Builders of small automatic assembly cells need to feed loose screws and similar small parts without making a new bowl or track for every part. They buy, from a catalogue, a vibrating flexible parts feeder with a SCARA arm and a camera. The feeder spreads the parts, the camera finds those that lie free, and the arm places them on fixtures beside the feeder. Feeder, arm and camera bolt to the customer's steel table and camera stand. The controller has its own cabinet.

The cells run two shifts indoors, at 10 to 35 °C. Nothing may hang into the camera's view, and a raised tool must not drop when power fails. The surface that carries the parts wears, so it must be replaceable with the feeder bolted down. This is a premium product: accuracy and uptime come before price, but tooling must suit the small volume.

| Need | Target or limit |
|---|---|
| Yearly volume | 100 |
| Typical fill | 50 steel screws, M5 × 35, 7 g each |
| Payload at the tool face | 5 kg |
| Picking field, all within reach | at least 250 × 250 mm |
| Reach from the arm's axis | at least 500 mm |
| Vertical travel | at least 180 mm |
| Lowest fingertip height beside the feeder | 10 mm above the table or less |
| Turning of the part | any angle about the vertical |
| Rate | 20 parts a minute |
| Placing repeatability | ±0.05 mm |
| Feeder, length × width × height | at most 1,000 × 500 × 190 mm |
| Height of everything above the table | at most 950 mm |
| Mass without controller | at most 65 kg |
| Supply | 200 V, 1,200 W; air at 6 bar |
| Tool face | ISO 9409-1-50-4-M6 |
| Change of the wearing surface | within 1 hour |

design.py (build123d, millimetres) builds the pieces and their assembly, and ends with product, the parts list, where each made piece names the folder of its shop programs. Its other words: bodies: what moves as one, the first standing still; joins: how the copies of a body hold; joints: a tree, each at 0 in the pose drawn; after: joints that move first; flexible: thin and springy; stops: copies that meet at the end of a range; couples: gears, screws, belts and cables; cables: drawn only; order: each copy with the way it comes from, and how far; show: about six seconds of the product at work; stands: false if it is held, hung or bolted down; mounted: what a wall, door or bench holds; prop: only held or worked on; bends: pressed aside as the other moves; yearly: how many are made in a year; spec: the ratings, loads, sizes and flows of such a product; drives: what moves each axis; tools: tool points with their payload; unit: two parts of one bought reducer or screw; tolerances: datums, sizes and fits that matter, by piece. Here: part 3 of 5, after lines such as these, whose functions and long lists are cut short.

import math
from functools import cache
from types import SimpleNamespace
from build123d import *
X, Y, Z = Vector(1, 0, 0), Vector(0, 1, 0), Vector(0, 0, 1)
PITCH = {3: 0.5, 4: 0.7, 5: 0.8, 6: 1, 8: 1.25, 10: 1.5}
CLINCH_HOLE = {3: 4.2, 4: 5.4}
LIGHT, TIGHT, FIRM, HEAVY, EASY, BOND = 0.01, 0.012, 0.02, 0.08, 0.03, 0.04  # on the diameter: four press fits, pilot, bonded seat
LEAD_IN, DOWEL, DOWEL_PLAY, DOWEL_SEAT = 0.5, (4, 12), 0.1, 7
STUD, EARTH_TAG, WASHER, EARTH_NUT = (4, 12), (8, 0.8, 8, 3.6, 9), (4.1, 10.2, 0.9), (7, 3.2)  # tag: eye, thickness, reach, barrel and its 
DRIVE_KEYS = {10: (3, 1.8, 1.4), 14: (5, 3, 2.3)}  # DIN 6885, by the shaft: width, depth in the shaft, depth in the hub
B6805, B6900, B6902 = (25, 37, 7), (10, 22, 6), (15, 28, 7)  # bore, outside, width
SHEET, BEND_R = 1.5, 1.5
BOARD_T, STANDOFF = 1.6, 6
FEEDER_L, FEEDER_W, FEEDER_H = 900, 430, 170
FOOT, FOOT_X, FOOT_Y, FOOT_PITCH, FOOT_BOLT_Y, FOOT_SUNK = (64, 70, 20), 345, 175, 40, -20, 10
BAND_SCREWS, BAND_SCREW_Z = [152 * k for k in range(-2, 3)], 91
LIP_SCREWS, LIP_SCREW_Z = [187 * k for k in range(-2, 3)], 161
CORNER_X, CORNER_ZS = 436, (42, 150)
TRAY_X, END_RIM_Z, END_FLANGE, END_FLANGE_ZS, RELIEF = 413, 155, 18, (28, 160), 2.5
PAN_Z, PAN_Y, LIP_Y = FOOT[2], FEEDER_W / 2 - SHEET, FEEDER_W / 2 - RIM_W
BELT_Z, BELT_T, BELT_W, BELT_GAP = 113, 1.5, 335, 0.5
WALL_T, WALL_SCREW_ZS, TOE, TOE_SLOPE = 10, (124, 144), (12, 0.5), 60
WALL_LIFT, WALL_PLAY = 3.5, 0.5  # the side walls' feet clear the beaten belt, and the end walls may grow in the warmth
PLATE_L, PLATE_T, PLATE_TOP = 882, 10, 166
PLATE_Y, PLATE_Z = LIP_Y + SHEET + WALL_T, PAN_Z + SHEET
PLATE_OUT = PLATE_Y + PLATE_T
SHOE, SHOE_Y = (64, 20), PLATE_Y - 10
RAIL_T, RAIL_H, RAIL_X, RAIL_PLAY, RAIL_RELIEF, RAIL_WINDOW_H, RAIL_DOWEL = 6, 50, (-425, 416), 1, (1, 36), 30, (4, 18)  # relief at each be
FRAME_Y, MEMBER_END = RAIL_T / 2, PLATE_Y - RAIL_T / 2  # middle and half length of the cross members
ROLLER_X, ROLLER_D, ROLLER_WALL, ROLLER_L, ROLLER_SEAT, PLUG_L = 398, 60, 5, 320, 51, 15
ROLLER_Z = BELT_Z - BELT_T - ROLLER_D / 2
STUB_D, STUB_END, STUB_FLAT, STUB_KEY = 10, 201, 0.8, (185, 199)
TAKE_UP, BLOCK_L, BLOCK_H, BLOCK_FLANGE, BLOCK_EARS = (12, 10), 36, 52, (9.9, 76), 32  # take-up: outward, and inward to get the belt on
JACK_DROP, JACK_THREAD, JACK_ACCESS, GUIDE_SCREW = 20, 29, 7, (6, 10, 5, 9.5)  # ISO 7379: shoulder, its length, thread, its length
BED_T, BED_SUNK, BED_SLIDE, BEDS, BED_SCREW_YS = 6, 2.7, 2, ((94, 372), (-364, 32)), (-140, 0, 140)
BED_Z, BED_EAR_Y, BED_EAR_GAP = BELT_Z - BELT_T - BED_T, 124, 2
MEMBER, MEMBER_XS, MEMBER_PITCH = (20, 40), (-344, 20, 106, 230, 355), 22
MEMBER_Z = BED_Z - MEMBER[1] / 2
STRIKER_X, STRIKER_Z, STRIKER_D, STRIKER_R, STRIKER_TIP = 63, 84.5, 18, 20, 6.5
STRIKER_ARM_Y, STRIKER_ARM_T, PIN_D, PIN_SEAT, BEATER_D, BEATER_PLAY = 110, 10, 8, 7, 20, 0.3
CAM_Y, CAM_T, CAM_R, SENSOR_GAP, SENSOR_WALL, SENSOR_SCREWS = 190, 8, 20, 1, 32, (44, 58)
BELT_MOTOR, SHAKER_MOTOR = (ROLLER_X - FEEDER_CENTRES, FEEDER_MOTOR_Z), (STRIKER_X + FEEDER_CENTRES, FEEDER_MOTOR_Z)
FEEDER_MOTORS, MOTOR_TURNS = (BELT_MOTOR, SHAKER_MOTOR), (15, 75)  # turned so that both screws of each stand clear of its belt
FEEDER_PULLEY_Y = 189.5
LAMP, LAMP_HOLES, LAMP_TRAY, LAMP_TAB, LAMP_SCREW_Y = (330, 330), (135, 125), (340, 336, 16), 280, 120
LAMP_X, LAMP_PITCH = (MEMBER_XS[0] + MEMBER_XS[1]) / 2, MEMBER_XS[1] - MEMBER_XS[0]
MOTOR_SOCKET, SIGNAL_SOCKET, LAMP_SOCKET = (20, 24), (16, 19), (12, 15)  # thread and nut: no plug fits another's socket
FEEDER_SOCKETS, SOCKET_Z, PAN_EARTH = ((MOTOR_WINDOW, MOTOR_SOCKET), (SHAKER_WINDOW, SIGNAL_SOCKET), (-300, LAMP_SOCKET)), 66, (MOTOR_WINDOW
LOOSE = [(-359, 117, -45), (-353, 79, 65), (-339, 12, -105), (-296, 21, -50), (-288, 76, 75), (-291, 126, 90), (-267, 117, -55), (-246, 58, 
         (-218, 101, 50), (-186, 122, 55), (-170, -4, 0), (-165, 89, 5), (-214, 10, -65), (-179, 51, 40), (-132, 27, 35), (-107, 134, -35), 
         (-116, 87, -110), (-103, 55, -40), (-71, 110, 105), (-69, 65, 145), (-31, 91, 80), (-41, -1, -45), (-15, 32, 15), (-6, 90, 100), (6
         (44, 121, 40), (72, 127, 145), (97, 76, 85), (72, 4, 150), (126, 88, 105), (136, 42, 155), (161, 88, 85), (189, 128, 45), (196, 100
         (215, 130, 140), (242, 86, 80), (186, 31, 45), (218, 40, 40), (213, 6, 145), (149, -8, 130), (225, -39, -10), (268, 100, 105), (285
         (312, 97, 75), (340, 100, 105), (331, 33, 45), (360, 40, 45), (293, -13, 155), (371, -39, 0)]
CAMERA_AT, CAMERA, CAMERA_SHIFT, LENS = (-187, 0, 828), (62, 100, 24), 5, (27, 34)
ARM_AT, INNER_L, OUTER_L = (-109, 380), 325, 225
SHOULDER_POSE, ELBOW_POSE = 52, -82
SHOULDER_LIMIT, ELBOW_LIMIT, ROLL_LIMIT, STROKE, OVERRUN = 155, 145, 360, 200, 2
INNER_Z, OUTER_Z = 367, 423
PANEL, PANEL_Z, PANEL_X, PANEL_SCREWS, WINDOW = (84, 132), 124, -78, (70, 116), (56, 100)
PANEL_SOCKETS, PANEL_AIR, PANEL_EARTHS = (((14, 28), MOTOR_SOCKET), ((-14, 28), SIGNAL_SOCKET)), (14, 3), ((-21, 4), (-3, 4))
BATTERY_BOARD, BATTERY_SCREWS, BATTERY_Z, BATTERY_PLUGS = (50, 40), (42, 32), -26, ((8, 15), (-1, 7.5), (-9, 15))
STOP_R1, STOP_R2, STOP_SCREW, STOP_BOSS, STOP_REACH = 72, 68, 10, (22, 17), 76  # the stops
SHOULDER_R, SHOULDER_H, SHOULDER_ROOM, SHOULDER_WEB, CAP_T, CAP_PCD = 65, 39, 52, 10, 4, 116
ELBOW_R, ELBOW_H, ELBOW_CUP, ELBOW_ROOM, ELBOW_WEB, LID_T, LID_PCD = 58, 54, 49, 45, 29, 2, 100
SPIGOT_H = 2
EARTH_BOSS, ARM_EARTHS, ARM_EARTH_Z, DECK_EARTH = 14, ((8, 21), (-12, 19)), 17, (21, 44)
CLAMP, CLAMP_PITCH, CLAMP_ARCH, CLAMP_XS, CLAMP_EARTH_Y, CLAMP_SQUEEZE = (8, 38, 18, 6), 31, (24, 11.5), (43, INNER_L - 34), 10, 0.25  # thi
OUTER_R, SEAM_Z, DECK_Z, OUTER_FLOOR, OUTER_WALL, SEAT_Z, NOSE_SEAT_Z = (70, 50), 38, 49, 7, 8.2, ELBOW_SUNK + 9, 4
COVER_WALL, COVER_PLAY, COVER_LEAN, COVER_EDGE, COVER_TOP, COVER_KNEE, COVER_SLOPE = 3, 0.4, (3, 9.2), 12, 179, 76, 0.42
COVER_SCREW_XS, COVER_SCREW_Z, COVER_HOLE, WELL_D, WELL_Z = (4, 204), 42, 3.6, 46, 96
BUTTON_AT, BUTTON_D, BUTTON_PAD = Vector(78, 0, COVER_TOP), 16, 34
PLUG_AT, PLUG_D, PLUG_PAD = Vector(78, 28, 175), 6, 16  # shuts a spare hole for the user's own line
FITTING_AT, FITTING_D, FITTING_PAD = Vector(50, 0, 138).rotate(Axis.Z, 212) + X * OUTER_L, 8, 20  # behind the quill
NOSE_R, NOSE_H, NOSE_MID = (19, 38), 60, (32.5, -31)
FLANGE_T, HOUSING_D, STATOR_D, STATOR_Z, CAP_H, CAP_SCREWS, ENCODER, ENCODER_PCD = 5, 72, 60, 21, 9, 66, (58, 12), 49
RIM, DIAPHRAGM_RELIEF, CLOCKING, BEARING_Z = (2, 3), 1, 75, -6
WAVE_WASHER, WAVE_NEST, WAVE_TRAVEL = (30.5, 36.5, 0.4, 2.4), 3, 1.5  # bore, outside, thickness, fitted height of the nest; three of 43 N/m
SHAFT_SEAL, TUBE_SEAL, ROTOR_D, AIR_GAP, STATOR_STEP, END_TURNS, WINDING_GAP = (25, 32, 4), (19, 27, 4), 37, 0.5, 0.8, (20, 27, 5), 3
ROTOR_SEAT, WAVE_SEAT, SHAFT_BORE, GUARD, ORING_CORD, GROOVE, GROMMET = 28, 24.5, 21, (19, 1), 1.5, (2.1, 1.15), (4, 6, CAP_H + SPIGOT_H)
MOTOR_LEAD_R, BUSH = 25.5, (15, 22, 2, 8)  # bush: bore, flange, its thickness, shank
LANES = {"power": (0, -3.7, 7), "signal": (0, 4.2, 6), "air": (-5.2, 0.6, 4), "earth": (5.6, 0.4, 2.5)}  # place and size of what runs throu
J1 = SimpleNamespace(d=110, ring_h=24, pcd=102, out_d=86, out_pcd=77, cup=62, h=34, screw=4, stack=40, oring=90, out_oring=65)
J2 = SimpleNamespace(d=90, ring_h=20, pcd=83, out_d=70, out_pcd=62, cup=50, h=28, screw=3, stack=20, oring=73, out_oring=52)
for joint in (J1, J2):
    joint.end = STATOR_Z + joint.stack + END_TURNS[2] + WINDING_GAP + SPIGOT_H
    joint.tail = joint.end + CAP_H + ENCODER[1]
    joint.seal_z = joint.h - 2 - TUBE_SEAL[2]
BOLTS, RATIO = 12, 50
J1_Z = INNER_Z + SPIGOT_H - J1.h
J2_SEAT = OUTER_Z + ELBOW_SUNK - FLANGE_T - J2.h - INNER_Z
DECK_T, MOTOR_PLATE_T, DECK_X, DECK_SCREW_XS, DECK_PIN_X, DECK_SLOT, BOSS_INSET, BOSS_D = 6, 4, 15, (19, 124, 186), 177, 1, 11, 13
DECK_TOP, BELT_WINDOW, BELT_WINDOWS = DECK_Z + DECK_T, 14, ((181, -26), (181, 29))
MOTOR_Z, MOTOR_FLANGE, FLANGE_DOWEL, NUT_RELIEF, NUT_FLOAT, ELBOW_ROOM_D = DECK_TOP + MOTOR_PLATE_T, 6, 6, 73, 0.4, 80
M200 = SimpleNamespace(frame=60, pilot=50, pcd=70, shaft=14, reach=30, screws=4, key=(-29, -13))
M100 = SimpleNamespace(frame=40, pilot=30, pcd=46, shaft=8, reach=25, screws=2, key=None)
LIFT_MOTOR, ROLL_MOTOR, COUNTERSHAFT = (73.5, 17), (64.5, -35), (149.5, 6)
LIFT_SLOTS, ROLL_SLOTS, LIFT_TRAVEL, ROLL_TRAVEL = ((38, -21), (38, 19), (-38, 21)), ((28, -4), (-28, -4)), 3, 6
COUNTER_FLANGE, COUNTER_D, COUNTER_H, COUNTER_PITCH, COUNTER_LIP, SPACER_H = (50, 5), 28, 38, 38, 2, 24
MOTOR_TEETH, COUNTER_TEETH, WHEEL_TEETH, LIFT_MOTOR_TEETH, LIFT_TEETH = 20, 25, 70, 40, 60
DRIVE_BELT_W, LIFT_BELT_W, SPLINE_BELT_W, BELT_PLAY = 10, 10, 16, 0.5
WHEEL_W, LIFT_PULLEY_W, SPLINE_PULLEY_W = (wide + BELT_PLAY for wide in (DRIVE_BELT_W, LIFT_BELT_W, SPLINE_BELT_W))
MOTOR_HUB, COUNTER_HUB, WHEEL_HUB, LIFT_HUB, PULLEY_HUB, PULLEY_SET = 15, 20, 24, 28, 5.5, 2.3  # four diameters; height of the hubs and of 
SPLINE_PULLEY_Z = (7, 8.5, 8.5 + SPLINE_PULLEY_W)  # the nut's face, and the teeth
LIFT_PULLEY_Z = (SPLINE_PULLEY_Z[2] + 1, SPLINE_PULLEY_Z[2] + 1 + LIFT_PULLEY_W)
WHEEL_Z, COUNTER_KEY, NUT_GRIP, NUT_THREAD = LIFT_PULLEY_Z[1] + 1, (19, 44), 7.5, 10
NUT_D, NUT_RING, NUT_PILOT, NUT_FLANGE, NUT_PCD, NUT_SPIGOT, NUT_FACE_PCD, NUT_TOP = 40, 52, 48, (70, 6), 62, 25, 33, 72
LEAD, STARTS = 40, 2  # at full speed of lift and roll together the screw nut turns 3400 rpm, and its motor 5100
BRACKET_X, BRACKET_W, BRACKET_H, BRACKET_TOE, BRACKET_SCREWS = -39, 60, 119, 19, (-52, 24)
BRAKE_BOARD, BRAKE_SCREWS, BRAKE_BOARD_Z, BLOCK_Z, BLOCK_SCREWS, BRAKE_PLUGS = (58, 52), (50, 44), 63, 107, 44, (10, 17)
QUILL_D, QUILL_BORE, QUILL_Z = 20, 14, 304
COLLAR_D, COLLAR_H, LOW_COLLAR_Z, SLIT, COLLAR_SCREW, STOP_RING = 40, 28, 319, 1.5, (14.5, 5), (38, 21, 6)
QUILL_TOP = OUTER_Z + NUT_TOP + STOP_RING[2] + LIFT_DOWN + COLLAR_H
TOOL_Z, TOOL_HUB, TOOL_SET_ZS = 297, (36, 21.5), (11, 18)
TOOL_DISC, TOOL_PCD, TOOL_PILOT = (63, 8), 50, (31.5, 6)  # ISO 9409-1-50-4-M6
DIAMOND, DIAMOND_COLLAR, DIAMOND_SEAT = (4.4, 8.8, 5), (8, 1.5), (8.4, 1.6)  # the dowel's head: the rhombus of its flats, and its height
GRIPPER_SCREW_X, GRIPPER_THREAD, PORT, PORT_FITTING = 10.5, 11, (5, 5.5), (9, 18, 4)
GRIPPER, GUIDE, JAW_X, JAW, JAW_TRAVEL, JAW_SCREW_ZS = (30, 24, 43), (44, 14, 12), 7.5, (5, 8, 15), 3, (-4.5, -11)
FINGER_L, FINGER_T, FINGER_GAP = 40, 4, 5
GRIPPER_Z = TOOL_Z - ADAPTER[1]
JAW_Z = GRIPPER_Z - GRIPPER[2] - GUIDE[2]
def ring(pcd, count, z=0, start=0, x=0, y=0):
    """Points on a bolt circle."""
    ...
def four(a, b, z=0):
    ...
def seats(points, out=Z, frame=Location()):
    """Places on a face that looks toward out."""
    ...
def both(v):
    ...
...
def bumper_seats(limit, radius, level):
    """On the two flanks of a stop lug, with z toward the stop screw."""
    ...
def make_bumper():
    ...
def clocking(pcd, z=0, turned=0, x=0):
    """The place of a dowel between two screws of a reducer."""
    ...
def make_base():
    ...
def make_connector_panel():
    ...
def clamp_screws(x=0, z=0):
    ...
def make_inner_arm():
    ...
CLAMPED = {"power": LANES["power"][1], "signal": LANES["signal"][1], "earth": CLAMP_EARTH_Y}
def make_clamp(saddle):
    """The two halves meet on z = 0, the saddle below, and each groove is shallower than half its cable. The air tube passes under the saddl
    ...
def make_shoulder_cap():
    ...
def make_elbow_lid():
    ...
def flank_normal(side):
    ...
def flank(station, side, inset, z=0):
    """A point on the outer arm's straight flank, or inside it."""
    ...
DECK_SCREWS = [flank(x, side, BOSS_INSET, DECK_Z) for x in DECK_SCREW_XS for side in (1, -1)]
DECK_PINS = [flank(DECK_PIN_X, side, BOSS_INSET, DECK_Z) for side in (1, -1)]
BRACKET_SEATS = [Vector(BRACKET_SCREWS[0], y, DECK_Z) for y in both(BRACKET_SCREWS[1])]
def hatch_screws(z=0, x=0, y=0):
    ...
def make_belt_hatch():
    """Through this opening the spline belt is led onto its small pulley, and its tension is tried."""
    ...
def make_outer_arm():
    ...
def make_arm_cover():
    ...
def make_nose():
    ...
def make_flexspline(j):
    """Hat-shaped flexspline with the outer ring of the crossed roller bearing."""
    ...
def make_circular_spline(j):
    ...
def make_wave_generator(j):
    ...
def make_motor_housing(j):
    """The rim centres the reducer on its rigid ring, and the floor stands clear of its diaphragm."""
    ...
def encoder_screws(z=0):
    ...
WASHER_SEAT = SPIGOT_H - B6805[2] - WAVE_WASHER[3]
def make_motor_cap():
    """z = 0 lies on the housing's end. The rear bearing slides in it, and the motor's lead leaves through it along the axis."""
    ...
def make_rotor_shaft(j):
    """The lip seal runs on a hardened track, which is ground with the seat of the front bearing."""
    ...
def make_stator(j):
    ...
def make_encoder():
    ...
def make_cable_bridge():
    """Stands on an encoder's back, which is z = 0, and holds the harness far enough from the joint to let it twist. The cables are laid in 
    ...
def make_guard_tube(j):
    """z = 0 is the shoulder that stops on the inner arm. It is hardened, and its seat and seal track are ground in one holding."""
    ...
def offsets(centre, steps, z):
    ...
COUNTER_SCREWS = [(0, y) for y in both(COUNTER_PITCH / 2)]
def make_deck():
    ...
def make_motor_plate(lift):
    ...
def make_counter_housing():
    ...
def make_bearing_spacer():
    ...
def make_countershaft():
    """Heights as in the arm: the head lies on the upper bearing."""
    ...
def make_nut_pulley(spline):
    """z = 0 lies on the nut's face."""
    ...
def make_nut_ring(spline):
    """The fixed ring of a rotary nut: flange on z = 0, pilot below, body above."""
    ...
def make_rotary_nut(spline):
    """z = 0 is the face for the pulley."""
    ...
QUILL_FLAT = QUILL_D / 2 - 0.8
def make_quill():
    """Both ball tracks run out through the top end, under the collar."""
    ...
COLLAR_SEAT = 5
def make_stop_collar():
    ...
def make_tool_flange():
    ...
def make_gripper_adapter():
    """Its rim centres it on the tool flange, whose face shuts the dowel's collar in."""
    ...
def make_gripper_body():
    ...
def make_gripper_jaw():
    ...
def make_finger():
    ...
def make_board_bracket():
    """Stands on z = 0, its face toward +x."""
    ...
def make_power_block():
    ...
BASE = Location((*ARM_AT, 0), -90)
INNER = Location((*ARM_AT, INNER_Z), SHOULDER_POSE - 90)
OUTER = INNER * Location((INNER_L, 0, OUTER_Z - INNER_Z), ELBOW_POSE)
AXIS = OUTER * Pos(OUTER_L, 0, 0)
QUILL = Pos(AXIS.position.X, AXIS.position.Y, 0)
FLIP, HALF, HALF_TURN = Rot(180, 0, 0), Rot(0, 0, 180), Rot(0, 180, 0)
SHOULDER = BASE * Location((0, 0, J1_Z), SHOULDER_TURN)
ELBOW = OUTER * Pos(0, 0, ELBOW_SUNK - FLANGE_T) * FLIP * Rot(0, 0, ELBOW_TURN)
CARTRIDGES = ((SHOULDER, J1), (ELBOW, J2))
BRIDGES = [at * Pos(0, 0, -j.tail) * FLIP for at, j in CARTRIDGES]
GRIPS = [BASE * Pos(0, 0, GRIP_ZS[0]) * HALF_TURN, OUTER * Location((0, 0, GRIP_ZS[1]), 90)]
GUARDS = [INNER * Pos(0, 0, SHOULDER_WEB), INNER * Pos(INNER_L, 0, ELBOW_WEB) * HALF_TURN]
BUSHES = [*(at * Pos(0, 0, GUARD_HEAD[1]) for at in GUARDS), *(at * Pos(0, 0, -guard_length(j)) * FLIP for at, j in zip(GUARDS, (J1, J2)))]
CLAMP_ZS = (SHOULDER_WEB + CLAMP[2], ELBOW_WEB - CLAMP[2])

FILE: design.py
CLAMPS = [INNER * Pos(x, 0, z) * turned for x, z, turned in zip(CLAMP_XS, CLAMP_ZS, (Location(), HALF_TURN))]
JOINT_DOWELS = [*(at * Pos(clocking(j.pcd, -(FLANGE_T + DOWEL[1]) / 2)[0]) for at, j in CARTRIDGES),
                INNER * Pos(clocking(J1.out_pcd, SPIGOT_H - DOWEL[1] / 2)[0]), INNER * Pos(clocking(J2.out_pcd, J2_SEAT - DOWEL[1] / 2, x=INNER_L)[0])]
BUMPERS = [*(BASE * seat for seat in bumper_seats(SHOULDER_LIMIT, STOP_R1, SHOULDER_BUMPER_Z)),
           *(INNER * Pos(INNER_L, 0, 0) * seat for seat in bumper_seats(ELBOW_LIMIT, STOP_R2, ELBOW_BUMPER_Z))]
PANEL_AT = BASE * Plane((PANEL_X, 0, PANEL_Z), x_dir=-Y, z_dir=-X).location
BRACKET_AT = OUTER * Pos(0, 0, DECK_Z)
BRACKET_FACE = BRACKET_AT * Plane((BRACKET_X - SHEET, 0, 0), x_dir=Y, z_dir=X).location
LIFT_AT, ROLL_AT, COUNTER_AT = (OUTER * Pos(*xy, 0) for xy in (LIFT_MOTOR, ROLL_MOTOR, COUNTERSHAFT))
SIDES = (Location(), HALF)
FEEDER_WHEELS = ((ROLLER_X, ROLLER_Z), (STRIKER_X, STRIKER_Z))
SENSOR_AT = Pos(STRIKER_X, -PLATE_OUT, STRIKER_Z + SENSOR_WALL)
LAMP_AT = Pos(LAMP_X, FRAME_Y, MEMBER_Z - MEMBER[1] / 2 - SHEET)
# Each earth tag has a terminal of its own, and its barrel points along x: pan, twice on the connector panel, twice in the inner arm, deck
EARTHS = [Plane((PAN_EARTH[0], END_Y, PAN_EARTH[1]), x_dir=X, z_dir=-Y).location, *(PANEL_AT * Pos(*p, 0) * FLIP for p in PANEL_EARTHS),
          *(INNER * Location((*p, ARM_EARTH_Z), angle) for p, angle in zip(ARM_EARTHS, (0, 180))), OUTER * Pos(*DECK_EARTH, DECK_TOP) * HALF]
EARTH_WASHERS = [at * Pos(0, 0, EARTH_TAG[1]) for at in EARTHS]
EARTH_CLAMPS = [at * Pos(0, 0, WASHER[2]) for at in EARTH_WASHERS]
SOCKETS = [*((seats([(x, PAN_Y, SOCKET_Z)], Y)[0], size) for x, size in FEEDER_SOCKETS), *((PANEL_AT * Pos(*xy, SHEET), size) for xy, size in PANEL_SOCKETS)]
LOOSE_TILT = math.degrees(math.atan((HEAD[5] - 5) / 2 / 34.5))


def across(x, z, y=0, way=1, flat=-Z):
    """A place on one of the feeder's cross axes, with its z along way * y."""
    return Plane((x, y, z), x_dir=flat, z_dir=way * Y).location


STRIKER = across(STRIKER_X, STRIKER_Z)
FEEDER_BEARINGS = [across(x, z, side * PLATE_Y, side) for x, z in (*FEEDER_WHEELS, (-ROLLER_X, ROLLER_Z)) for side in (1, -1)]
JOINT_BEARINGS = [at * Pos(0, 0, z - B6805[2]) for at, j in CARTRIDGES for z in (BEARING_Z, SPIGOT_H - j.end)]
COUNTER_BEARINGS = [COUNTER_AT * Pos(0, 0, DECK_TOP + COUNTER_LIP + z) for z in (0, B6900[2] + SPACER_H)]
BLOCKS = [across(-ROLLER_X, ROLLER_Z, side * PLATE_OUT, side, X) for side in (1, -1)]
WHEELS = [*(across(x, z, FEEDER_PULLEY_Y + WHEEL_W, -1) for x, z in FEEDER_WHEELS), COUNTER_AT * Pos(0, 0, WHEEL_Z + WHEEL_W) * FLIP]
MOTORS = [across(x, z, PLATE_Y, -1, X) * Rot(0, 0, turned) for (x, z), turned in zip(FEEDER_MOTORS, MOTOR_TURNS)]
MOTOR_PULLEYS = [*(at * Pos(0, 0, PLATE_Y - FEEDER_PULLEY_Y - WHEEL_W) for at in MOTORS), ROLL_AT * Pos(0, 0, WHEEL_Z)]
CAM_AT = STRIKER * Pos(0, 0, -CAM_Y - CAM_T)
STRIKER_ARMS = [STRIKER * side * Pos(0, 0, STRIKER_ARM_Y) for side in (Location(), FLIP)]
COLLARS = [QUILL * Location((0, 0, z), 60) for z in (LOW_COLLAR_Z, QUILL_TOP - COLLAR_H)]
JAWS = [QUILL * Pos(0, 0, JAW_Z) * side for side in SIDES]


def belt_between(a, b, z):
    """The place of a belt whose small pulley stands at a."""
    return Location((*a, z), math.degrees(math.atan2(b[1] - a[1], b[0] - a[0])))


def socket(n):
    at, (d, _) = SOCKETS[n]
    return at * make_socket(d, 12, 14)


def socket_nuts(size):
    return [at * Location((0, 0, -SHEET - 4), 30) * make_nut(*size, 4) for at, its in SOCKETS if its == size]


def set_screw(at, flat, z, length):
    return at * seats([(flat + length, 0, z)], X)[0]


STUB_SEAT = STUB_D / 2 - STUB_FLAT
CAP, BUTTON, SUNK, SET = "ISO4762", "ISO7380", "ISO10642", "ISO4026"
# Every screw: standard, size, length and places
SCREWS = {
    "Member screw": (SUNK, 6, 20, seats([(x, PLATE_OUT, z) for x in MEMBER_XS for z in (FRONT_SCREW_Z, RAIL_SCREW_Z)], Y) + seats([(x, -PLATE_Y, RAIL_SCREW_Z) for x in MEMBER_XS], -Y)),
    "Front plate screw": (SUNK, 6, 30, seats([(x, -PLATE_OUT, FRONT_SCREW_Z) for x in MEMBER_XS], -Y)),
    "Shoe screw": (CAP, 6, 25, [p for side in SIDES for p in seats([(x, PLATE_OUT, SHOE_Z) for x in both(FOOT_X)], Y, side)]),
    "Bed screw": (BUTTON, 4, 10, seats([(x, FRAME_Y + y, BED_Z + BED_T - BED_SUNK) for x in MEMBER_XS for y in BED_SCREW_YS])),
    "Lamp screw": (BUTTON, 3, 8, seats(four(LAMP_PITCH, 2 * LAMP_SCREW_Y), -Z, LAMP_AT)),
    "Jack screw": (BUTTON, 5, 40, seats([(-PLATE_L / 2, y, JACK_Z) for y in both(PLATE_Y + PLATE_T / 2)], -X)),
    "Feeder motor screw": (CAP, 4, 16, [p for at in MOTORS for p in seats(motor_screws(M100, -PLATE_T), -Z, at)]),
    "Striker set screw": (SET, 5, 6, [set_screw(at, STRIKER_FLAT, STRIKER_ARM_T / 2, 6) for at in STRIKER_ARMS]),
    "Cam set screw": (SET, 4, 5, [set_screw(CAM_AT, STUB_SEAT, CAM_T / 2, 5)]),
    "Wheel set screw": (SET, 4, 5, [set_screw(at, key_top(STUB_D), WHEEL_W + PULLEY_SET, 5) for at in WHEELS]),
    "Pulley set screw": (SET, 4, 4, [set_screw(at, M100.shaft / 2 - 0.5, WHEEL_W + 1 + PULLEY_SET, 4) for at in MOTOR_PULLEYS]),
    "Sensor bracket screw": (BUTTON, 4, 10, seats([(0, -SHEET, z - SENSOR_WALL) for z in SENSOR_SCREWS], -Y, SENSOR_AT)),
    "End wall screw": (CAP, 4, 20, seats([(x, -PLATE_OUT, z) for x in END_WALL_XS for z in WALL_SCREW_ZS], -Y)),

    "Foot screw": (CAP, 5, 20, seats([(x, y, FOOT_SUNK) for x in FOOT_SCREW_XS for y in both(SHOE_Y)], -Z)),
    "Lip screw": (BUTTON, 4, 20, [p for side in SIDES for p in seats([(x, LIP_Y, LIP_SCREW_Z) for x in LIP_SCREWS], -Y, side)]),
    "Band screw": (BUTTON, 4, 8, [p for side in SIDES for p in seats([(x, FEEDER_W / 2, BAND_SCREW_Z) for x in BAND_SCREWS] + [(x, FEEDER_W / 2, CORNER_ZS[1]) for x in both(CORNER_X)], Y, side)]),
    "Pan screw": (BUTTON, 4, 8, [p for side in SIDES for p in seats([(x, PAN_Y, CORNER_ZS[0]) for x in both(CORNER_X)], Y, side)]),
    "Arm earth screw": (BUTTON, 4, 10, EARTH_CLAMPS[3:]),
    "Clamp screw": (CAP, 3, 30, [p for at in CLAMPS for p in seats(clamp_screws(0, CLAMP[3]), Z, at)]),
    "Panel screw": (BUTTON, 4, 10, seats(four(*PANEL_SCREWS, SHEET), Z, PANEL_AT)),
    "Board screw": (BUTTON, 3, 6, seats(four(*BATTERY_SCREWS), -Z, PANEL_AT * Pos(0, BATTERY_Z, SHEET - STANDOFF - BOARD_T)) + seats(four(*BRAKE_SCREWS), Z, BRACKET_FACE * Pos(0, BRAKE_BOARD_Z, STANDOFF + BOARD_T))
                    + seats(LAMP_POSTS, Z, LAMP_AT * Pos(0, 0, STANDOFF + BOARD_T))),
    "Motor cap screw": (CAP, 3, 16, [p for at, j in CARTRIDGES for p in seats(ring(CAP_SCREWS, 4, -j.end - CAP_H, 45), -Z, at)]),
    "Encoder screw": (CAP, 3, 20, [p for at, j in CARTRIDGES for p in seats(encoder_screws(-j.tail - SHEET), -Z, at)]),
    "Shoulder flange screw": (CAP, 4, 40, seats(ring(J1.pcd, BOLTS, J1.ring_h), Z, SHOULDER)),
    "Shoulder output screw": (CAP, 4, 16, seats(ring(J1.out_pcd, BOLTS, SHOULDER_WEB), Z, INNER)),
    "Elbow output screw": (CAP, 3, 16, seats(ring(J2.out_pcd, BOLTS, ELBOW_WEB, x=INNER_L), -Z, INNER)),
    "Elbow flange screw": (CAP, 3, 20, seats(ring(J2.pcd, BOLTS, SEAT_Z), Z, OUTER)),
    "Stop screw": (CAP, STOP_SCREW, 16, seats([(STOP_R1, 0, 0)], -Z, INNER) + seats([(STOP_R2, 0, 0)], -Z, OUTER)),
    "Shoulder cap screw": (SUNK, 3, 10, seats(ring(CAP_PCD, 4, SHOULDER_H + CAP_T), Z, INNER)),
    "Elbow lid screw": (BUTTON, 3, 8, seats(ring(LID_PCD, 4, -LID_T, x=INNER_L), -Z, INNER)),
    "Hatch screw": (BUTTON, 3, 8, seats(hatch_screws(-LID_T), -Z, COUNTER_AT)),
    "Nose screw": (BUTTON, 4, 20, seats(ring(NUT_PCD, 6, NOSE_SEAT_Z), Z, AXIS)),
    "Spline pulley screw": (CAP, 3, 16, seats(ring(NUT_FACE_PCD, 6, OUTER_Z + SPLINE_PULLEY_Z[0] + NUT_GRIP), Z, QUILL)),
    "Lift pulley screw": (CAP, 3, 16, seats(ring(NUT_FACE_PCD, 6, LIFT_PULLEY_Z[1] - NUT_GRIP), -Z, AXIS)),
    "Nut flange screw": (CAP, 4, 12, seats(ring(NUT_PCD, 6, DECK_TOP + NUT_FLANGE[1]), Z, AXIS)),
    "Deck screw": (CAP, 4, 16, seats(DECK_SCREWS, Z, OUTER * Pos(0, 0, DECK_T))),
    "Lift motor screw": (CAP, 4, 10, seats(motor_screws(M200, MOTOR_Z + MOTOR_FLANGE), Z, LIFT_AT)),
    "Roll motor screw": (CAP, 4, 10, seats(motor_screws(M100, MOTOR_Z + MOTOR_FLANGE), Z, ROLL_AT)),
    "Motor plate screw": (CAP, 4, 10, seats(offsets(LIFT_MOTOR, LIFT_SLOTS, MOTOR_Z) + offsets(ROLL_MOTOR, ROLL_SLOTS, MOTOR_Z), Z, OUTER)),
    "Counter housing screw": (CAP, 4, 10, seats(offsets(COUNTERSHAFT, COUNTER_SCREWS, DECK_TOP + COUNTER_FLANGE[1]), Z, OUTER)),
    "Drive set screw": (SET, 4, 4, [set_screw(LIFT_AT, key_top(M200.shaft), LIFT_PULLEY_Z[1] + 1 + PULLEY_SET, 4), set_screw(COUNTER_AT, key_top(STUB_D), SPLINE_PULLEY_Z[2] + 1 + PULLEY_SET, 4)]),
    "Bracket screw": (BUTTON, 4, 10, seats(BRACKET_SEATS, Z, OUTER * Pos(0, 0, SHEET))),
    "Power block screw": (BUTTON, 3, 8, seats([(y, BLOCK_Z, 0) for y in both(BLOCK_SCREWS / 2)], -Z, BRACKET_FACE)),
    "Cover screw": (BUTTON, 3, 8, [p for side in (1, -1) for p in seats([flank(x, side, 0.03, COVER_SCREW_Z) for x in COVER_SCREW_XS], flank_normal(side), OUTER)]),
    "Collar screw": (CAP, 5, 16, [p for at in COLLARS for p in seats([(COLLAR_SCREW[0], COLLAR_SEAT, COLLAR_H / 2)], Y, at)]),
    "Flange set screw": (SET, 5, 8, [set_screw(QUILL, QUILL_FLAT, TOOL_Z + z, 8) for z in TOOL_SET_ZS]),
    "Adapter screw": (SUNK, 6, 14, seats(ring(TOOL_PCD, 4, GRIPPER_Z, 45), -Z, QUILL)),
    "Gripper screw": (SUNK, 4, 16, seats([(x, 0, TOOL_Z) for x in both(GRIPPER_SCREW_X)], Z, QUILL)),
    "Finger screw": (BUTTON, 3, 8, [p for at in JAWS for p in seats([(JAW_X + JAW[0] + FINGER_T, 0, z) for z in JAW_SCREW_ZS], X, at)]),
}

# Screws go in with thread lock, but for those that are undone in service or lie on an earth tag, which have a nylon patch, and those that go into plastic
PATCHED = ("Bed screw", "Jack screw", "Lip screw", "Band screw", "Pan screw", "Panel screw", "Board screw", "Shoulder cap screw", "Elbow lid screw",
           "Hatch screw", "Motor plate screw", "Counter housing screw", "Cover screw", "Front plate screw", "Shoe screw", "Feeder motor screw", "Cam set screw", "Arm earth screw", "Clamp screw")
DRY = ("End wall screw", "Power block screw")
HARD = ("Shoulder flange screw", "Shoulder output screw", "Elbow flange screw", "Elbow output screw", "Stop screw")  # class 12.9; the others are A2-70


def locked(name):
    return name if name not in SCREWS or name in DRY else f"{name}, {'nylon patch' if name in PATCHED else 'thread lock'}"


def screws(name):
    *kind, places = SCREWS[name]
    return [at * make_screw(*kind) for at in places]


def placed(piece, places):
    return [at * piece for at in places]


LIFT_CENTRES, ROLL_CENTRES, SPLINE_CENTRES = math.dist(LIFT_MOTOR, (OUTER_L, 0)), math.dist(ROLL_MOTOR, COUNTERSHAFT), math.dist(COUNTERSHAFT, (OUTER_L, 0))
ROLLER_CENTRES, SHAKER_CENTRES = map(math.dist, FEEDER_MOTORS, FEEDER_WHEELS)
SIDE_WALLS = [side * Pos(0, PLATE_Y - WALL_T, 0) for side in SIDES]
UPRIGHT = Plane((0, FEEDER_PULLEY_Y + WHEEL_W - BELT_PLAY / 2, 0), x_dir=X, z_dir=-Y).location

if __name__ == "__main__":
    assembly = Compound(children=[
        Pos(0, PLATE_Y, 0) * make_side_plate(True),  # Rear side plate-1
        Pos(0, -PLATE_Y, 0) * make_side_plate(False),  # Front side plate-1
        *placed(make_cross_member(), [Pos(x, FRAME_Y, MEMBER_Z) for x in MEMBER_XS]),  # Cross member
        *placed(make_pin(*DOWEL), [across(x, z, PLATE_Y - DOWEL[1] / 2) for xs, z in ((PINNED_XS, MEMBER_Z), (END_WALL_XS, END_WALL_PIN_Z)) for x in xs]),  # Frame dowel
        *placed(make_pin(*RAIL_DOWEL), [across(x, MEMBER_Z, (RAIL_T + RAIL_DOWEL[1]) / 2 - PLATE_Y, -1) for x in PINNED_XS]),  # Rail dowel
        Pos(0, -PLATE_Y, 0) * make_keeper_rail(),  # Keeper rail-1
        *placed(make_plate_shoe(), [side * Pos(x, SHOE_Y, PLATE_Z) for side in SIDES for x in both(FOOT_X)]),  # Plate shoe
        Pos(0, 0, BED_Z) * make_bed(BEDS[0]),  # Slider bed-1
        Pos(0, 0, BED_Z) * make_bed(BEDS[1]),  # Diffuser bed-1
        LAMP_AT * make_lamp_tray(),  # Lamp tray-1
        LAMP_AT * Pos(0, 0, STANDOFF) * make_lamp_board(),  # Lamp board-1
        *placed(make_roller_tube(), [across(x, ROLLER_Z) for x in (ROLLER_X, -ROLLER_X)]),  # Roller tube
        across(ROLLER_X, ROLLER_Z) * make_journal(True),  # Drive journal-1
        *placed(make_journal(False), [across(ROLLER_X, ROLLER_Z, 0, -1), across(-ROLLER_X, ROLLER_Z), across(-ROLLER_X, ROLLER_Z, 0, -1)]),  # Journal
        *placed(make_bearing(B6902, False), FEEDER_BEARINGS),  # Feeder bearing inner ring
        *placed(make_bearing(B6902, True), FEEDER_BEARINGS),  # Feeder bearing outer ring
        *placed(make_tension_block(), BLOCKS),  # Tension block
        *placed(make_guide_screw(), [across(GUIDE_X, ROLLER_Z + dz, side * (PLATE_OUT + GUIDE_SCREW[1]), side) for side in (1, -1) for dz in both(BLOCK_EARS)]),  # Block screw, thread lock
        Pos(0, 0, ROLLER_Z) * make_conveyor_belt(),  # Conveyor belt-1
        STRIKER * make_striker_shaft(),  # Striker shaft-1
        *placed(make_striker_arm(), STRIKER_ARMS),  # Striker arm
        *placed(make_striker_pin(), [STRIKER * Pos(0, y, -PIN_END) for y in both(STRIKER_R)]),  # Striker pin
        *placed(make_striker_roller(), [STRIKER * Pos(0, y, 0.5 - STRIKER_ARM_Y) for y in both(STRIKER_R)]),  # Striker roller
        CAM_AT * make_index_cam(),  # Index cam-1
        SENSOR_AT * make_sensor_bracket(),  # Sensor bracket-1
        SENSOR_AT * Pos(0, -SENSOR_OUT, CAM_R + SENSOR_GAP - SENSOR_WALL) * make_ring(0, 8, 30),  # Index sensor-1
        *placed(make_nut(8, 13, 4), [SENSOR_AT * Pos(0, -SENSOR_OUT, z) for z in (SHEET, -4)]),  # Sensor nut
        *placed(make_motor(M100, 70, True), MOTORS),  # Feeder motor
        *placed(make_motor_shaft(M100), MOTORS),  # Feeder motor shaft
        *placed(make_stock_pulley(MOTOR_TEETH, M100.shaft, WHEEL_W, MOTOR_HUB), MOTOR_PULLEYS),  # Motor pulley
        *placed(make_stock_pulley(WHEEL_TEETH, STUB_D, WHEEL_W, WHEEL_HUB, ()), WHEELS),  # Wheel pulley
        *placed(make_key(STUB_D, STUB_KEY), [across(x, z) for x, z in FEEDER_WHEELS]),  # Wheel key
        UPRIGHT * belt_between(BELT_MOTOR, FEEDER_WHEELS[0], 0) * make_toothed_belt(MOTOR_TEETH, WHEEL_TEETH, ROLLER_CENTRES, DRIVE_BELT_W),  # Roller drive belt-1
        UPRIGHT * belt_between(SHAKER_MOTOR, FEEDER_WHEELS[1], 0) * make_toothed_belt(MOTOR_TEETH, WHEEL_TEETH, SHAKER_CENTRES, DRIVE_BELT_W),  # Striker drive belt-1
        *placed(make_side_wall(), SIDE_WALLS),  # Side wall
        *placed(make_skirt(), [at * Pos(0, 0, BELT_Z) for at in SIDE_WALLS]),  # Skirt
        *placed(make_end_wall(), [Pos(0, -WALL_PLAY / 2, 0) * side * Pos(TRAY_X, 0, 0) for side in SIDES]),  # End wall
        Location() * make_pan(),  # Pan-1
        HALF * make_pan_front(),  # Pan front-1
        *placed(make_foot(), [side * Pos(x, FOOT_Y, 0) for side in SIDES for x in both(FOOT_X)]),  # Foot
        *placed(make_end_cover(), SIDES),  # End cover
        *placed(make_side_cover(), SIDES),  # Side cover
        *placed(make_clinch_nut(), [p for side in SIDES for p in seats([(x, END_Y, BAND_SCREW_Z) for x in BAND_SCREWS], -Y, side)]),  # Pan nut
        *placed(make_clinch_nut(), [p for side in SIDES for way in (1, -1) for p in seats([(CORNER_X, way * (END_Y - SHEET), z) for z in CORNER_ZS], -way * Y, side)]),  # End cover nut
        socket(0),  # Feeder motor socket-1
        socket(1),  # Feeder signal socket-1
        socket(2),  # Lamp socket-1
        socket(3),  # Arm motor socket-1
        socket(4),  # Arm signal socket-1
        *socket_nuts(MOTOR_SOCKET),  # Motor socket nut
        *socket_nuts(SIGNAL_SOCKET),  # Signal socket nut
        socket_nuts(LAMP_SOCKET)[0],  # Lamp socket nut-1
        *placed(make_ring(0, *STUD), [at * Pos(0, 0, -SHEET) for at in EARTHS[:3]]),  # Earth stud
        *placed(make_earth_tag(), EARTHS),  # Earth tag
        *placed(make_ring(*WASHER), EARTH_WASHERS),  # Earth washer
        *placed(make_nut(STUD[0], *EARTH_NUT), EARTH_CLAMPS[:3]),  # Earth nut
        *placed(make_screw(CAP, 5, 35), [Location((x, y, BELT_Z + HEAD[5] / 2), a) * Rot(0, 90 - LOOSE_TILT, 0) for x, y, a in LOOSE]),  # Workpiece
        Pos(*CAMERA_AT) * make_camera(),  # Camera-1
        Pos(*CAMERA_AT) * make_lens(),  # Lens-1
        BASE * make_base(),  # Base-1
        PANEL_AT * make_connector_panel(),  # Connector panel-1
        *placed(make_ring(3, CLINCH_HOLE[3], STANDOFF), seats(four(*BATTERY_SCREWS), -Z, PANEL_AT * Pos(0, BATTERY_Z, SHEET)) + seats(four(*BRAKE_SCREWS), Z, BRACKET_FACE * Pos(0, BRAKE_BOARD_Z, 0)) + seats(LAMP_POSTS, Z, LAMP_AT)),  # Standoff
        PANEL_AT * Pos(0, BATTERY_Z, SHEET - STANDOFF) * HALF_TURN * make_battery_board(),  # Battery board-1
        *placed(make_socket(FITTING_D, 12, 6, LANES["air"][2]), [PANEL_AT * Pos(*PANEL_AIR, SHEET), OUTER * Pos(FITTING_AT)]),  # Air fitting
        *placed(make_nut(FITTING_D, 11, 3), [PANEL_AT * Pos(*PANEL_AIR, -3), OUTER * Pos(FITTING_AT - Z * (COVER_WALL + 3))]),  # Fitting nut
        *placed(make_bumper(), BUMPERS),  # Bumper
        SHOULDER * make_motor_housing(J1),  # Shoulder motor housing-1
        SHOULDER * make_stator(J1),  # Shoulder stator-1
        SHOULDER * Pos(0, 0, -STATOR_Z - J1.stack) * make_ring(ROTOR_SEAT + BOND, ROTOR_D, J1.stack),  # Shoulder rotor-1
        SHOULDER * make_rotor_shaft(J1),  # Shoulder rotor shaft-1
        SHOULDER * make_wave_generator(J1),  # Shoulder wave generator-1
        SHOULDER * make_flexspline(J1),  # Shoulder flexspline-1
        INNER * Pos(0, 0, J1_Z - INNER_Z) * make_circular_spline(J1),  # Shoulder circular spline-1
        SHOULDER * Pos(0, 0, ORING_CORD / 2 - GROOVE[1]) * make_oring(J1.oring),  # Shoulder O-ring-1
        INNER * Pos(0, 0, SPIGOT_H + GROOVE[1] - ORING_CORD / 2) * make_oring(J1.out_oring),  # Shoulder output O-ring-1
        GUARDS[0] * make_guard_tube(J1),  # Shoulder guard tube-1
        ELBOW * make_motor_housing(J2),  # Elbow motor housing-1
        ELBOW * make_stator(J2),  # Elbow stator-1
        ELBOW * Pos(0, 0, -STATOR_Z - J2.stack) * make_ring(ROTOR_SEAT + BOND, ROTOR_D, J2.stack),  # Elbow rotor-1
        ELBOW * make_rotor_shaft(J2),  # Elbow rotor shaft-1
        ELBOW * make_wave_generator(J2),  # Elbow wave generator-1
        ELBOW * make_flexspline(J2),  # Elbow flexspline-1
        INNER * Location((INNER_L, 0, J2_SEAT + J2.h), 2 * CLOCKING) * FLIP * make_circular_spline(J2),  # Elbow circular spline-1
        ELBOW * Pos(0, 0, ORING_CORD / 2 - GROOVE[1]) * make_oring(J2.oring),  # Elbow O-ring-1
        INNER * Pos(INNER_L, 0, J2_SEAT - GROOVE[1] + ORING_CORD / 2) * make_oring(J2.out_oring),  # Elbow output O-ring-1
        GUARDS[1] * make_guard_tube(J2),  # Elbow guard tube-1
        *placed(make_bearing(B6805, False), JOINT_BEARINGS),  # Rotor bearing inner ring
        *placed(make_bearing(B6805, True), JOINT_BEARINGS),  # Rotor bearing outer ring
        *placed(make_motor_cap(), [at * Pos(0, 0, -j.end) for at, j in CARTRIDGES]),  # Motor cap
        *placed(make_encoder(), [at * Pos(0, 0, -j.end - CAP_H) for at, j in CARTRIDGES]),  # Encoder
        *placed(make_ring(B6805[0] + BOND, 34.6, ENCODER[1] - 2), [at * Pos(0, 0, 1 - j.tail) for at, j in CARTRIDGES]),  # Encoder hub
        *placed(make_ring(GROMMET[0], GROMMET[1] + HEAVY, GROMMET[2]), [at * Pos(MOTOR_LEAD_R, 0, -j.end - CAP_H) for at, j in CARTRIDGES]),  # Grommet
        *placed(make_wave_washer(), [at * Pos(0, 0, WASHER_SEAT - j.end + k * WAVE_WASHER[2]) for at, j in CARTRIDGES for k in range(WAVE_NEST)]),  # Wave washer
        *placed(make_lip_seal(SHAFT_SEAL), [at * Pos(0, 0, -DIAPHRAGM_RELIEF - SHAFT_SEAL[2]) for at, _ in CARTRIDGES]),  # Shaft seal
        *placed(make_lip_seal(TUBE_SEAL), [at * Pos(0, 0, j.seal_z) for at, j in CARTRIDGES]),  # Tube seal
        *placed(make_tube_bush(), BUSHES),  # Tube bush
        *placed(make_pin(*DOWEL), JOINT_DOWELS),  # Joint dowel
        *placed(make_cable_bridge(), BRIDGES),  # Cable bridge
        *placed(make_cable_grip(), GRIPS),  # Cable grip
        *placed(make_clamp(True), CLAMPS),  # Clamp saddle
        *placed(make_clamp(False), CLAMPS),  # Clamp cap
        INNER * make_inner_arm(),  # Inner arm-1
        INNER * Pos(0, 0, SHOULDER_H) * make_shoulder_cap(),  # Shoulder cap-1
        INNER * Pos(INNER_L, 0, -LID_T) * make_elbow_lid(),  # Elbow lid-1
        OUTER * make_outer_arm(),  # Outer arm-1
        COUNTER_AT * Pos(0, 0, -LID_T) * make_belt_hatch(),  # Belt hatch-1
        AXIS * make_nose(),  # Nose-1
        AXIS * FLIP * make_nut_ring(True),  # Spline nut ring-1
        QUILL * Pos(0, 0, OUTER_Z + SPLINE_PULLEY_Z[0]) * FLIP * make_rotary_nut(True),  # Spline nut-1
        QUILL * Pos(0, 0, OUTER_Z + SPLINE_PULLEY_Z[0]) * make_nut_pulley(True),  # Spline pulley-1
        AXIS * Pos(0, 0, DECK_TOP) * make_nut_ring(False),  # Screw nut ring-1
        AXIS * Pos(0, 0, LIFT_PULLEY_Z[1]) * make_rotary_nut(False),  # Screw nut-1
        AXIS * Pos(0, 0, LIFT_PULLEY_Z[1]) * FLIP * make_nut_pulley(False),  # Lift pulley-1
        OUTER * Pos(0, 0, DECK_Z) * make_deck(),  # Deck-1
        *placed(make_pin(*DOWEL), seats(DECK_PINS, Z, OUTER * Pos(0, 0, -DOWEL[1] / 2))),  # Deck dowel
        LIFT_AT * Pos(0, 0, DECK_TOP) * make_motor_plate(True),  # Lift motor plate-1
        LIFT_AT * Pos(0, 0, MOTOR_Z) * make_motor(M200, 102),  # Lift motor-1
        LIFT_AT * Pos(0, 0, MOTOR_Z) * make_motor_shaft(M200),  # Lift motor shaft-1
        LIFT_AT * Pos(0, 0, MOTOR_Z) * make_key(M200.shaft, M200.key),  # Lift motor key-1
        LIFT_AT * Pos(0, 0, LIFT_PULLEY_Z[0]) * make_stock_pulley(LIFT_MOTOR_TEETH, M200.shaft, LIFT_PULLEY_W, LIFT_HUB),  # Lift motor pulley-1
        OUTER * belt_between(LIFT_MOTOR, (OUTER_L, 0), LIFT_PULLEY_Z[0] + BELT_PLAY / 2) * make_toothed_belt(LIFT_MOTOR_TEETH, LIFT_TEETH, LIFT_CENTRES, LIFT_BELT_W),  # Lift belt-1
        ROLL_AT * Pos(0, 0, DECK_TOP) * make_motor_plate(False),  # Roll motor plate-1
        ROLL_AT * Pos(0, 0, MOTOR_Z) * make_motor(M100, 100),  # Roll motor-1
        ROLL_AT * Pos(0, 0, MOTOR_Z) * make_motor_shaft(M100),  # Roll motor shaft-1
        OUTER * belt_between(ROLL_MOTOR, COUNTERSHAFT, WHEEL_Z + BELT_PLAY / 2) * make_toothed_belt(MOTOR_TEETH, WHEEL_TEETH, ROLL_CENTRES, DRIVE_BELT_W),  # Roll belt-1

        COUNTER_AT * Pos(0, 0, DECK_TOP) * make_counter_housing(),  # Counter housing-1
        *placed(make_bearing(B6900, False), COUNTER_BEARINGS),  # Counter bearing inner ring
        *placed(make_bearing(B6900, True), COUNTER_BEARINGS),  # Counter bearing outer ring
        COUNTER_BEARINGS[0] * Pos(0, 0, B6900[2]) * make_bearing_spacer(),  # Bearing spacer-1
        COUNTER_AT * make_countershaft(),  # Countershaft-1
        COUNTER_AT * make_key(STUB_D, COUNTER_KEY),  # Countershaft key-1
        COUNTER_AT * Pos(0, 0, SPLINE_PULLEY_Z[1]) * make_stock_pulley(COUNTER_TEETH, STUB_D, SPLINE_PULLEY_W, COUNTER_HUB, (1,)),  # Counter pulley-1
        OUTER * belt_between(COUNTERSHAFT, (OUTER_L, 0), SPLINE_PULLEY_Z[1] + BELT_PLAY / 2) * make_toothed_belt(COUNTER_TEETH, WHEEL_TEETH, SPLINE_CENTRES, SPLINE_BELT_W),  # Spline belt-1
        BRACKET_AT * make_board_bracket(),  # Board bracket-1
        BRACKET_FACE * Pos(0, BRAKE_BOARD_Z, STANDOFF) * make_brake_board(),  # Brake board-1
        BRACKET_FACE * Pos(0, BLOCK_Z, SHEET) * make_power_block(),  # Power block-1
        OUTER * make_arm_cover(),  # Arm cover-1
        OUTER * Pos(BUTTON_AT) * make_button(),  # Brake release button-1
        OUTER * Pos(PLUG_AT) * make_blanking_plug(),  # Blanking plug-1
        OUTER * Pos(BUTTON_AT - Z * (COVER_WALL + 3)) * make_nut(BUTTON_D, 19, 3),  # Button nut-1
        QUILL * Pos(0, 0, QUILL_Z) * make_quill(),  # Quill-1
        *placed(make_ring(STOP_RING[1], STOP_RING[0], STOP_RING[2]), [AXIS * Pos(0, 0, z) for z in (-NOSE_H - STOP_RING[2], NUT_TOP)]),  # Stop ring
        *placed(make_stop_collar(), COLLARS),  # Stop collar
        QUILL * Pos(0, 0, TOOL_Z) * make_tool_flange(),  # Tool flange-1
        QUILL * Pos(-TOOL_PCD / 2, 0, TOOL_Z - DIAMOND_SEAT[1] + DIAMOND_COLLAR[1]) * make_diamond_pin(),  # Flange dowel-1
        QUILL * Pos(0, 0, GRIPPER_Z) * make_gripper_adapter(),  # Gripper adapter-1
        QUILL * Pos(0, 0, GRIPPER_Z) * make_gripper_body(),  # Gripper body-1
        QUILL * Pos(0, 0, GRIPPER_Z) * make_port_fitting(),  # Gripper fitting-1
        *placed(make_gripper_jaw(), JAWS),  # Gripper jaw
        *placed(make_finger(), JAWS),  # Finger
        *screws("Member screw"),  # Member screw, thread lock
        *screws("Front plate screw"),  # Front plate screw, nylon patch
        *screws("Shoe screw"),  # Shoe screw, nylon patch
        *screws("Bed screw"),  # Bed screw, nylon patch
        *screws("Lamp screw"),  # Lamp screw, thread lock
        *screws("Jack screw"),  # Jack screw, nylon patch
        *screws("Feeder motor screw"),  # Feeder motor screw, nylon patch
        *screws("Striker set screw"),  # Striker set screw, thread lock
        *screws("Cam set screw"),  # Cam set screw, nylon patch
        *screws("Wheel set screw"),  # Wheel set screw, thread lock
        *screws("Pulley set screw"),  # Pulley set screw, thread lock
        *screws("Sensor bracket screw"),  # Sensor bracket screw, thread lock
        *screws("End wall screw"),  # End wall screw
        *screws("Foot screw"),  # Foot screw, thread lock
        *screws("Lip screw"),  # Lip screw, nylon patch
        *screws("Band screw"),  # Band screw, nylon patch
        *screws("Pan screw"),  # Pan screw, nylon patch
        *screws("Arm earth screw"),  # Arm earth screw, nylon patch
        *screws("Clamp screw"),  # Clamp screw, nylon patch
        *screws("Panel screw"),  # Panel screw, nylon patch
        *screws("Board screw"),  # Board screw, nylon patch
        *screws("Motor cap screw"),  # Motor cap screw, thread lock
        *screws("Encoder screw"),  # Encoder screw, thread lock
        *screws("Shoulder flange screw"),  # Shoulder flange screw, thread lock
        *screws("Shoulder output screw"),  # Shoulder output screw, thread lock
        *screws("Elbow output screw"),  # Elbow output screw, thread lock
        *screws("Elbow flange screw"),  # Elbow flange screw, thread lock
        *screws("Stop screw"),  # Stop screw, thread lock
        *screws("Shoulder cap screw"),  # Shoulder cap screw, nylon patch
        *screws("Elbow lid screw"),  # Elbow lid screw, nylon patch
        *screws("Hatch screw"),  # Hatch screw, nylon patch
        *screws("Nose screw"),  # Nose screw, thread lock
        *screws("Spline pulley screw"),  # Spline pulley screw, thread lock
        *screws("Lift pulley screw"),  # Lift pulley screw, thread lock
        *screws("Nut flange screw"),  # Nut flange screw, thread lock
        *screws("Deck screw"),  # Deck screw, thread lock
        *screws("Lift motor screw"),  # Lift motor screw, thread lock
        *screws("Roll motor screw"),  # Roll motor screw, thread lock
        *screws("Motor plate screw"),  # Motor plate screw, nylon patch
        *screws("Counter housing screw"),  # Counter housing screw, nylon patch
        *screws("Drive set screw"),  # Drive set screw, thread lock
        *screws("Bracket screw"),  # Bracket screw, thread lock
        *screws("Power block screw"),  # Power block screw
        *screws("Cover screw"),  # Cover screw, nylon patch
        *screws("Collar screw"),  # Collar screw, thread lock
        *screws("Flange set screw"),  # Flange set screw, thread lock
        *screws("Adapter screw"),  # Adapter screw, thread lock
        *screws("Gripper screw"),  # Gripper screw, thread lock
        *screws("Finger screw"),  # Finger screw, thread lock
    ])


# ================================================================ product
def copies(name, *numbers):
    return [f"{locked(name)}-{n}" for n in numbers or range(1, len(SCREWS[name][3]) + 1)]


def made(name, material, finish, threads=()):
    return {name: {"folder": name.lower().replace(" ", "_"), "material": material, "finish": finish, **({"threads": list(threads)} if threads else {})}}


def bought(name, what, finish, grams, material="steel", threads=()):
    return {name: {"bought": what, "finish": finish, "grams": grams, "material": material, **({"threads": list(threads)} if threads else {})}}


def threads(points, size, way, pitch=None, male=False):
    return [{"male": male, "d": size, "pitch": pitch or PITCH[size], "from": list(Vector(p)), "to": list(Vector(p) + way)} for p in points]


def point(frame, *xyz):
    return [round(v, 3) for v in (frame * Pos(*xyz)).position]


def put(names, way, travel=40, frame=Location()):
    return {"put": [names] if isinstance(names, str) else names, "from": direction(frame, way), "travel": travel}


def direction(frame, way):
    return [round(v, 6) for v in (frame * Pos(*way)).position - frame.position]


def drive_in(name, *numbers, deep=2):
    """Steps that put screws in along their own axes, those that point one way together."""
    ways = {}
    for copy in copies(name, *numbers):
        ways.setdefault(tuple(direction(SCREWS[name][3][int(copy.rpartition("-")[2]) - 1], Z)), []).append(copy)
    return [put(names, way, SCREWS[name][2] + deep) for way, names in ways.items()]


def group(name, *steps):
    return {"group": name, "steps": [{"put": [steps[0]] if isinstance(steps[0], str) else steps[0]}, *steps[1:]]}


def wound(name):
    return {"put": [name], "in_place": "wound"}  # endless: it is laid over its pulleys while slack, then drawn tight by the slots


def bearing(kind, *numbers):
    return [f"{kind} bearing {ring} ring-{n}" for n in numbers for ring in ("inner", "outer")]


def cable(d, finish, *stops):
    return {"d": d, "finish": finish, "through": [[body, point(frame, *p), direction(frame, Vector(way).normalized())] for body, frame, p, way in stops]}


def hinge(name, on, moves, frame, axis, limits=None):
    return {"name": name, "type": "hinge", "on": on, "moves": moves, "at": point(frame, 0, 0, 0), "axis": list(axis), **({"range": list(limits)} if limits else {})}


ALU, CAST_ALU, STAINLESS, STEEL, ACETAL = "aluminium 6061-T6", "aluminium A356", "stainless steel 304", "steel C45", "acetal (POM)"
WHITE, BLUE, BRIGHT, BLACK = "white paint", "#1c3590 paint", "aluminium", "black plastic"
WORKPIECES = copies("Workpiece", *range(1, len(LOOSE) + 1))
SIZE = {"Shoulder": (J1, 25, 400, (700, 470, 140), (430, 120)), "Elbow": (J2, 20, 200, (430, 280, 80), (240, 60))}
BALL_SCREW, BALL_SPLINE = f"ball screw spline {QUILL_D} x {LEAD}, two starts, hollow shaft with rotary screw nut", "rotary ball spline nut 20 with angular contact bearing"
LIFT_SERVO, ROLL_SERVO = "AC servo motor 200 W 0.64 N m, 60 mm frame, brake 1.3 N m, absolute encoder", "AC servo motor 100 W 0.32 N m, 40 mm frame, brake 0.32 N m, absolute encoder"
FEEDER_SERVO, PNEUMATIC = "AC servo motor 100 W 0.32 N m, 40 mm frame with tapped flange, absolute encoder", "pneumatic parallel gripper, cylinder bore 16, spring opened, 6 bar"
ROLL_RATIO, FEEDER_RATIO = WHEEL_TEETH**2 / MOTOR_TEETH / COUNTER_TEETH, WHEEL_TEETH / MOTOR_TEETH
M100_RATED, M100_PEAK = 0.295, 0.86  # N m of a 100 W motor, less the belts' losses
M200_RATED, M200_PEAK = 0.557, 1.655  # N m of a 200 W motor, less the losses of belt and screw
LIFT_RATIO = math.tau * 1000 / LEAD * LIFT_TEETH / LIFT_MOTOR_TEETH  # N at the quill for each N m
PUT_DOWN = {"shoulder": 60, "elbow": 25}  # beside the tray, where the whole stroke is free: the fingertips stay 2 above the table at the stop
PICKED, PICK_GAP = LOOSE[11], 1  # a part that lies free under the camera, and how near the fingertips come to the belt


def over(x, y, way):
    """The moves that bring the open fingers astride the shank of a loose part."""
    to = Vector(x - ARM_AT[0], y - ARM_AT[1]) - Vector(15, 0).rotate(Axis.Z, way)
    bend = -math.acos((to.length**2 - INNER_L**2 - OUTER_L**2) / (2 * INNER_L * OUTER_L))
    swing = math.atan2(to.X, -to.Y) - math.atan2(OUTER_L * math.sin(bend), INNER_L + OUTER_L * math.cos(bend))
    shoulder, elbow = math.degrees(swing) - SHOULDER_POSE, math.degrees(bend) - ELBOW_POSE
    return {"shoulder": round(shoulder, 3), "elbow": round(elbow, 3), "roll": round(way - 90 - shoulder - elbow, 3)}


def cartridge_pieces(name):
    j, size, watts, (flex, circular, wave), (stator, rotor) = SIZE[name]
    reducer, motor = f"strain wave reducer size {size}, {RATIO}:1, hollow, with crossed roller bearing", f"frameless AC servo motor {watts} W, 60 x {j.stack}"
    return {**made(f"{name} motor housing", ALU, BRIGHT), **made(f"{name} rotor shaft", STEEL, "steel"), **made(f"{name} guard tube", "alloy steel 42CrMo4", "steel"),
            **bought(f"{name} stator", motor, "copper", stator), **bought(f"{name} rotor", motor, "blackened steel", rotor),
            **bought(f"{name} flexspline", reducer, "steel", flex, threads=threads(ring(j.pcd, BOLTS), j.screw, Z * j.ring_h) if j is J2 else ()),
            **bought(f"{name} circular spline", reducer, "steel", circular, threads=threads(ring(j.out_pcd, BOLTS, j.h), j.screw, Z * -12)),
            **bought(f"{name} wave generator", reducer, "steel", wave),
            **{f"{name} {seal}": {"bought": f"ORING {bore}x{ORING_CORD}", "material": "rubber NBR"} for seal, bore in (("O-ring", j.oring), ("output O-ring", j.out_oring))}}


def cartridge_joins(name, n):
    shaft, housing, wave = f"{name} rotor shaft-1", f"{name} motor housing-1", f"{name} wave generator-1"
    return [[f"{name} stator-1", housing, "glue"], [f"{name} rotor-1", shaft, "glue"], [f"{name} guard tube-1", "Inner arm-1", "press"], [wave, shaft, "press"],
            [f"Encoder hub-{n}", shaft, "glue"], [f"Grommet-{n}", f"Motor cap-{n}", "press"], [f"Cable grip-{n}", f"Cable bridge-{n}", "snap"],
            *[[ring, shaft, "press"] for ring in copies("Rotor bearing inner ring", 2 * n - 1, 2 * n)], [f"Rotor bearing outer ring-{2 * n - 1}", housing, "glue"],
            [f"Shaft seal-{n}", housing, "press"], [f"Tube seal-{n}", wave, "press"], *[[bush, f"{name} guard tube-1", "press"] for bush in copies("Tube bush", n, n + 2)],
            [f"Joint dowel-{n}", housing, "press"], [f"Joint dowel-{n + 2}", "Inner arm-1", "press"]]


def rotor_body(name, n):
    return [f"{name} rotor shaft-1", f"{name} rotor-1", f"{name} wave generator-1", f"Encoder hub-{n}", f"Tube seal-{n}", *copies("Rotor bearing inner ring", 2 * n - 1, 2 * n)]


def wave_nest(n):
    return copies("Wave washer", *range(WAVE_NEST * (n - 1) + 1, WAVE_NEST * n + 1))


def cartridge_steps(name, n, out):
    """The motor is built on the bench; its wave generator then slides into the greased reducer.
    The bearings are pressed on by their inner rings, and the wave generator while the shaft's bare tail stands on an anvil: no force goes through the balls."""
    return [group(f"{name} rotor", f"{name} rotor shaft-1", put(f"{name} rotor-1", -out, 90), put(bearing("Rotor", 2 * n - 1), out, 50), put(bearing("Rotor", 2 * n), -out)),
            group(f"{name} cap", f"Motor cap-{n}", put(f"Grommet-{n}", -out, 15), *[put(washer, out, 15) for washer in wave_nest(n)]),
            group(f"{name} motor", f"{name} motor housing-1", put(f"Joint dowel-{n}", out, 15), put(f"{name} stator-1", -out, 70), put(f"@{name} rotor", -out, 120),
                  put(f"@{name} cap", -out), *drive_in("Motor cap screw", *range(4 * n - 3, 4 * n + 1)), put(f"Shaft seal-{n}", out), put(f"{name} wave generator-1", out), put(f"Tube seal-{n}", out, 10),
                  put([f"Encoder-{n}", f"Encoder hub-{n}"], -out), put(f"Cable bridge-{n}", -out), *drive_in("Encoder screw", 2 * n - 1, 2 * n), put(f"{name} O-ring-1", out))]


def earth_steps(n):
    """One tag and a lock washer go onto the bare metal, under a nut or a screw that holds nothing else."""
    return [*[put(f"Earth {part}-{n}", Z, 25, EARTHS[n - 1]) for part in ("tag", "washer", "nut")[:2 + (n < 4)]], *(drive_in("Arm earth screw", n - 3, deep=25) if n > 3 else [])]


def toothed_belt(name, small, large, centres, width):
    length = belt_length(small, large, centres)
    return bought(name, f"toothed belt AT3, 3 mm pitch, {length} long, {width} wide, steel cords", "black rubber", round(length * width * 0.0023), "rubber")


def stock_pulley(name, teeth, bore, width, hub, flanges, grams):
    what = f"timing pulley AT3, {teeth} teeth, {flanges}, bore {bore}" + " with keyway" * (bore in DRIVE_KEYS)
    return bought(name, what, BRIGHT, grams, "aluminium", threads([(hub / 2, 0, width + (flanges != "no flange") + PULLEY_SET)], 4, X * (bore - hub) / 2))


def panel_part(name, what, size, grams):
    return bought(name, f"round panel connector M{size[0]}, {what}", "chrome", grams, "brass", threads([(0, 0, 0)], size[0], Z * -12, 1, True))


def panel_nut(name, size, grams):
    return bought(name, f"panel nut M{size[0]} x 1", "chrome", grams, "brass", threads([(0, 0, 0)], size[0], Z * 4, 1))


def tag(body, n, way):
    """A cable's end in the barrel of an earth tag; way is 1 where the cable begins there."""
    return [(body, EARTHS[n - 1], (EARTH_TAG[2], 0, EARTH_TAG[4] + z), Z * way) for z in (-5, 1)][::way]


def on(body, frame, *stops):
    return [(body, frame, p, way) for p, way in stops]


def hang(y, down, up, top):
    """A service loop down the column, from the height top: it lets the connector panel come 180 mm out with every plug in place."""
    r = (up - down) / 2
    return on("frame", BASE, ((down, y, top), -Z), ((down, y, LOOP_Z + r), -Z), ((down + r, y, LOOP_Z), X), ((up, y, LOOP_Z + r), Z))


def lane(kind):
    """The two thin lines draw in a little where they leave a bush."""
    x, y, _ = LANES[kind]
    return max(-3.5, min(3.5, x)), y


def rise(kind):
    """Through the grip and the hollow shoulder."""
    x, y = lane(kind)
    return [*[("frame", GRIPS[0], (*LANES[kind][:2], z), -Z) for z in (5, -5)], ("inner arm", INNER, (-x, y, CLAMP_ZS[0] - TRUNK_R), Z)]


def clamped(kind, n):
    y, z = (CLAMPED[kind], CLAMP_ZS[n]) if kind in CLAMPED else (LANES[kind][1], CLAMP_ZS[n] + (-9, 9)[n])
    return [((CLAMP_XS[n] + x, y, z), X) for x in both(CLAMP[0] / 2 + 1)]
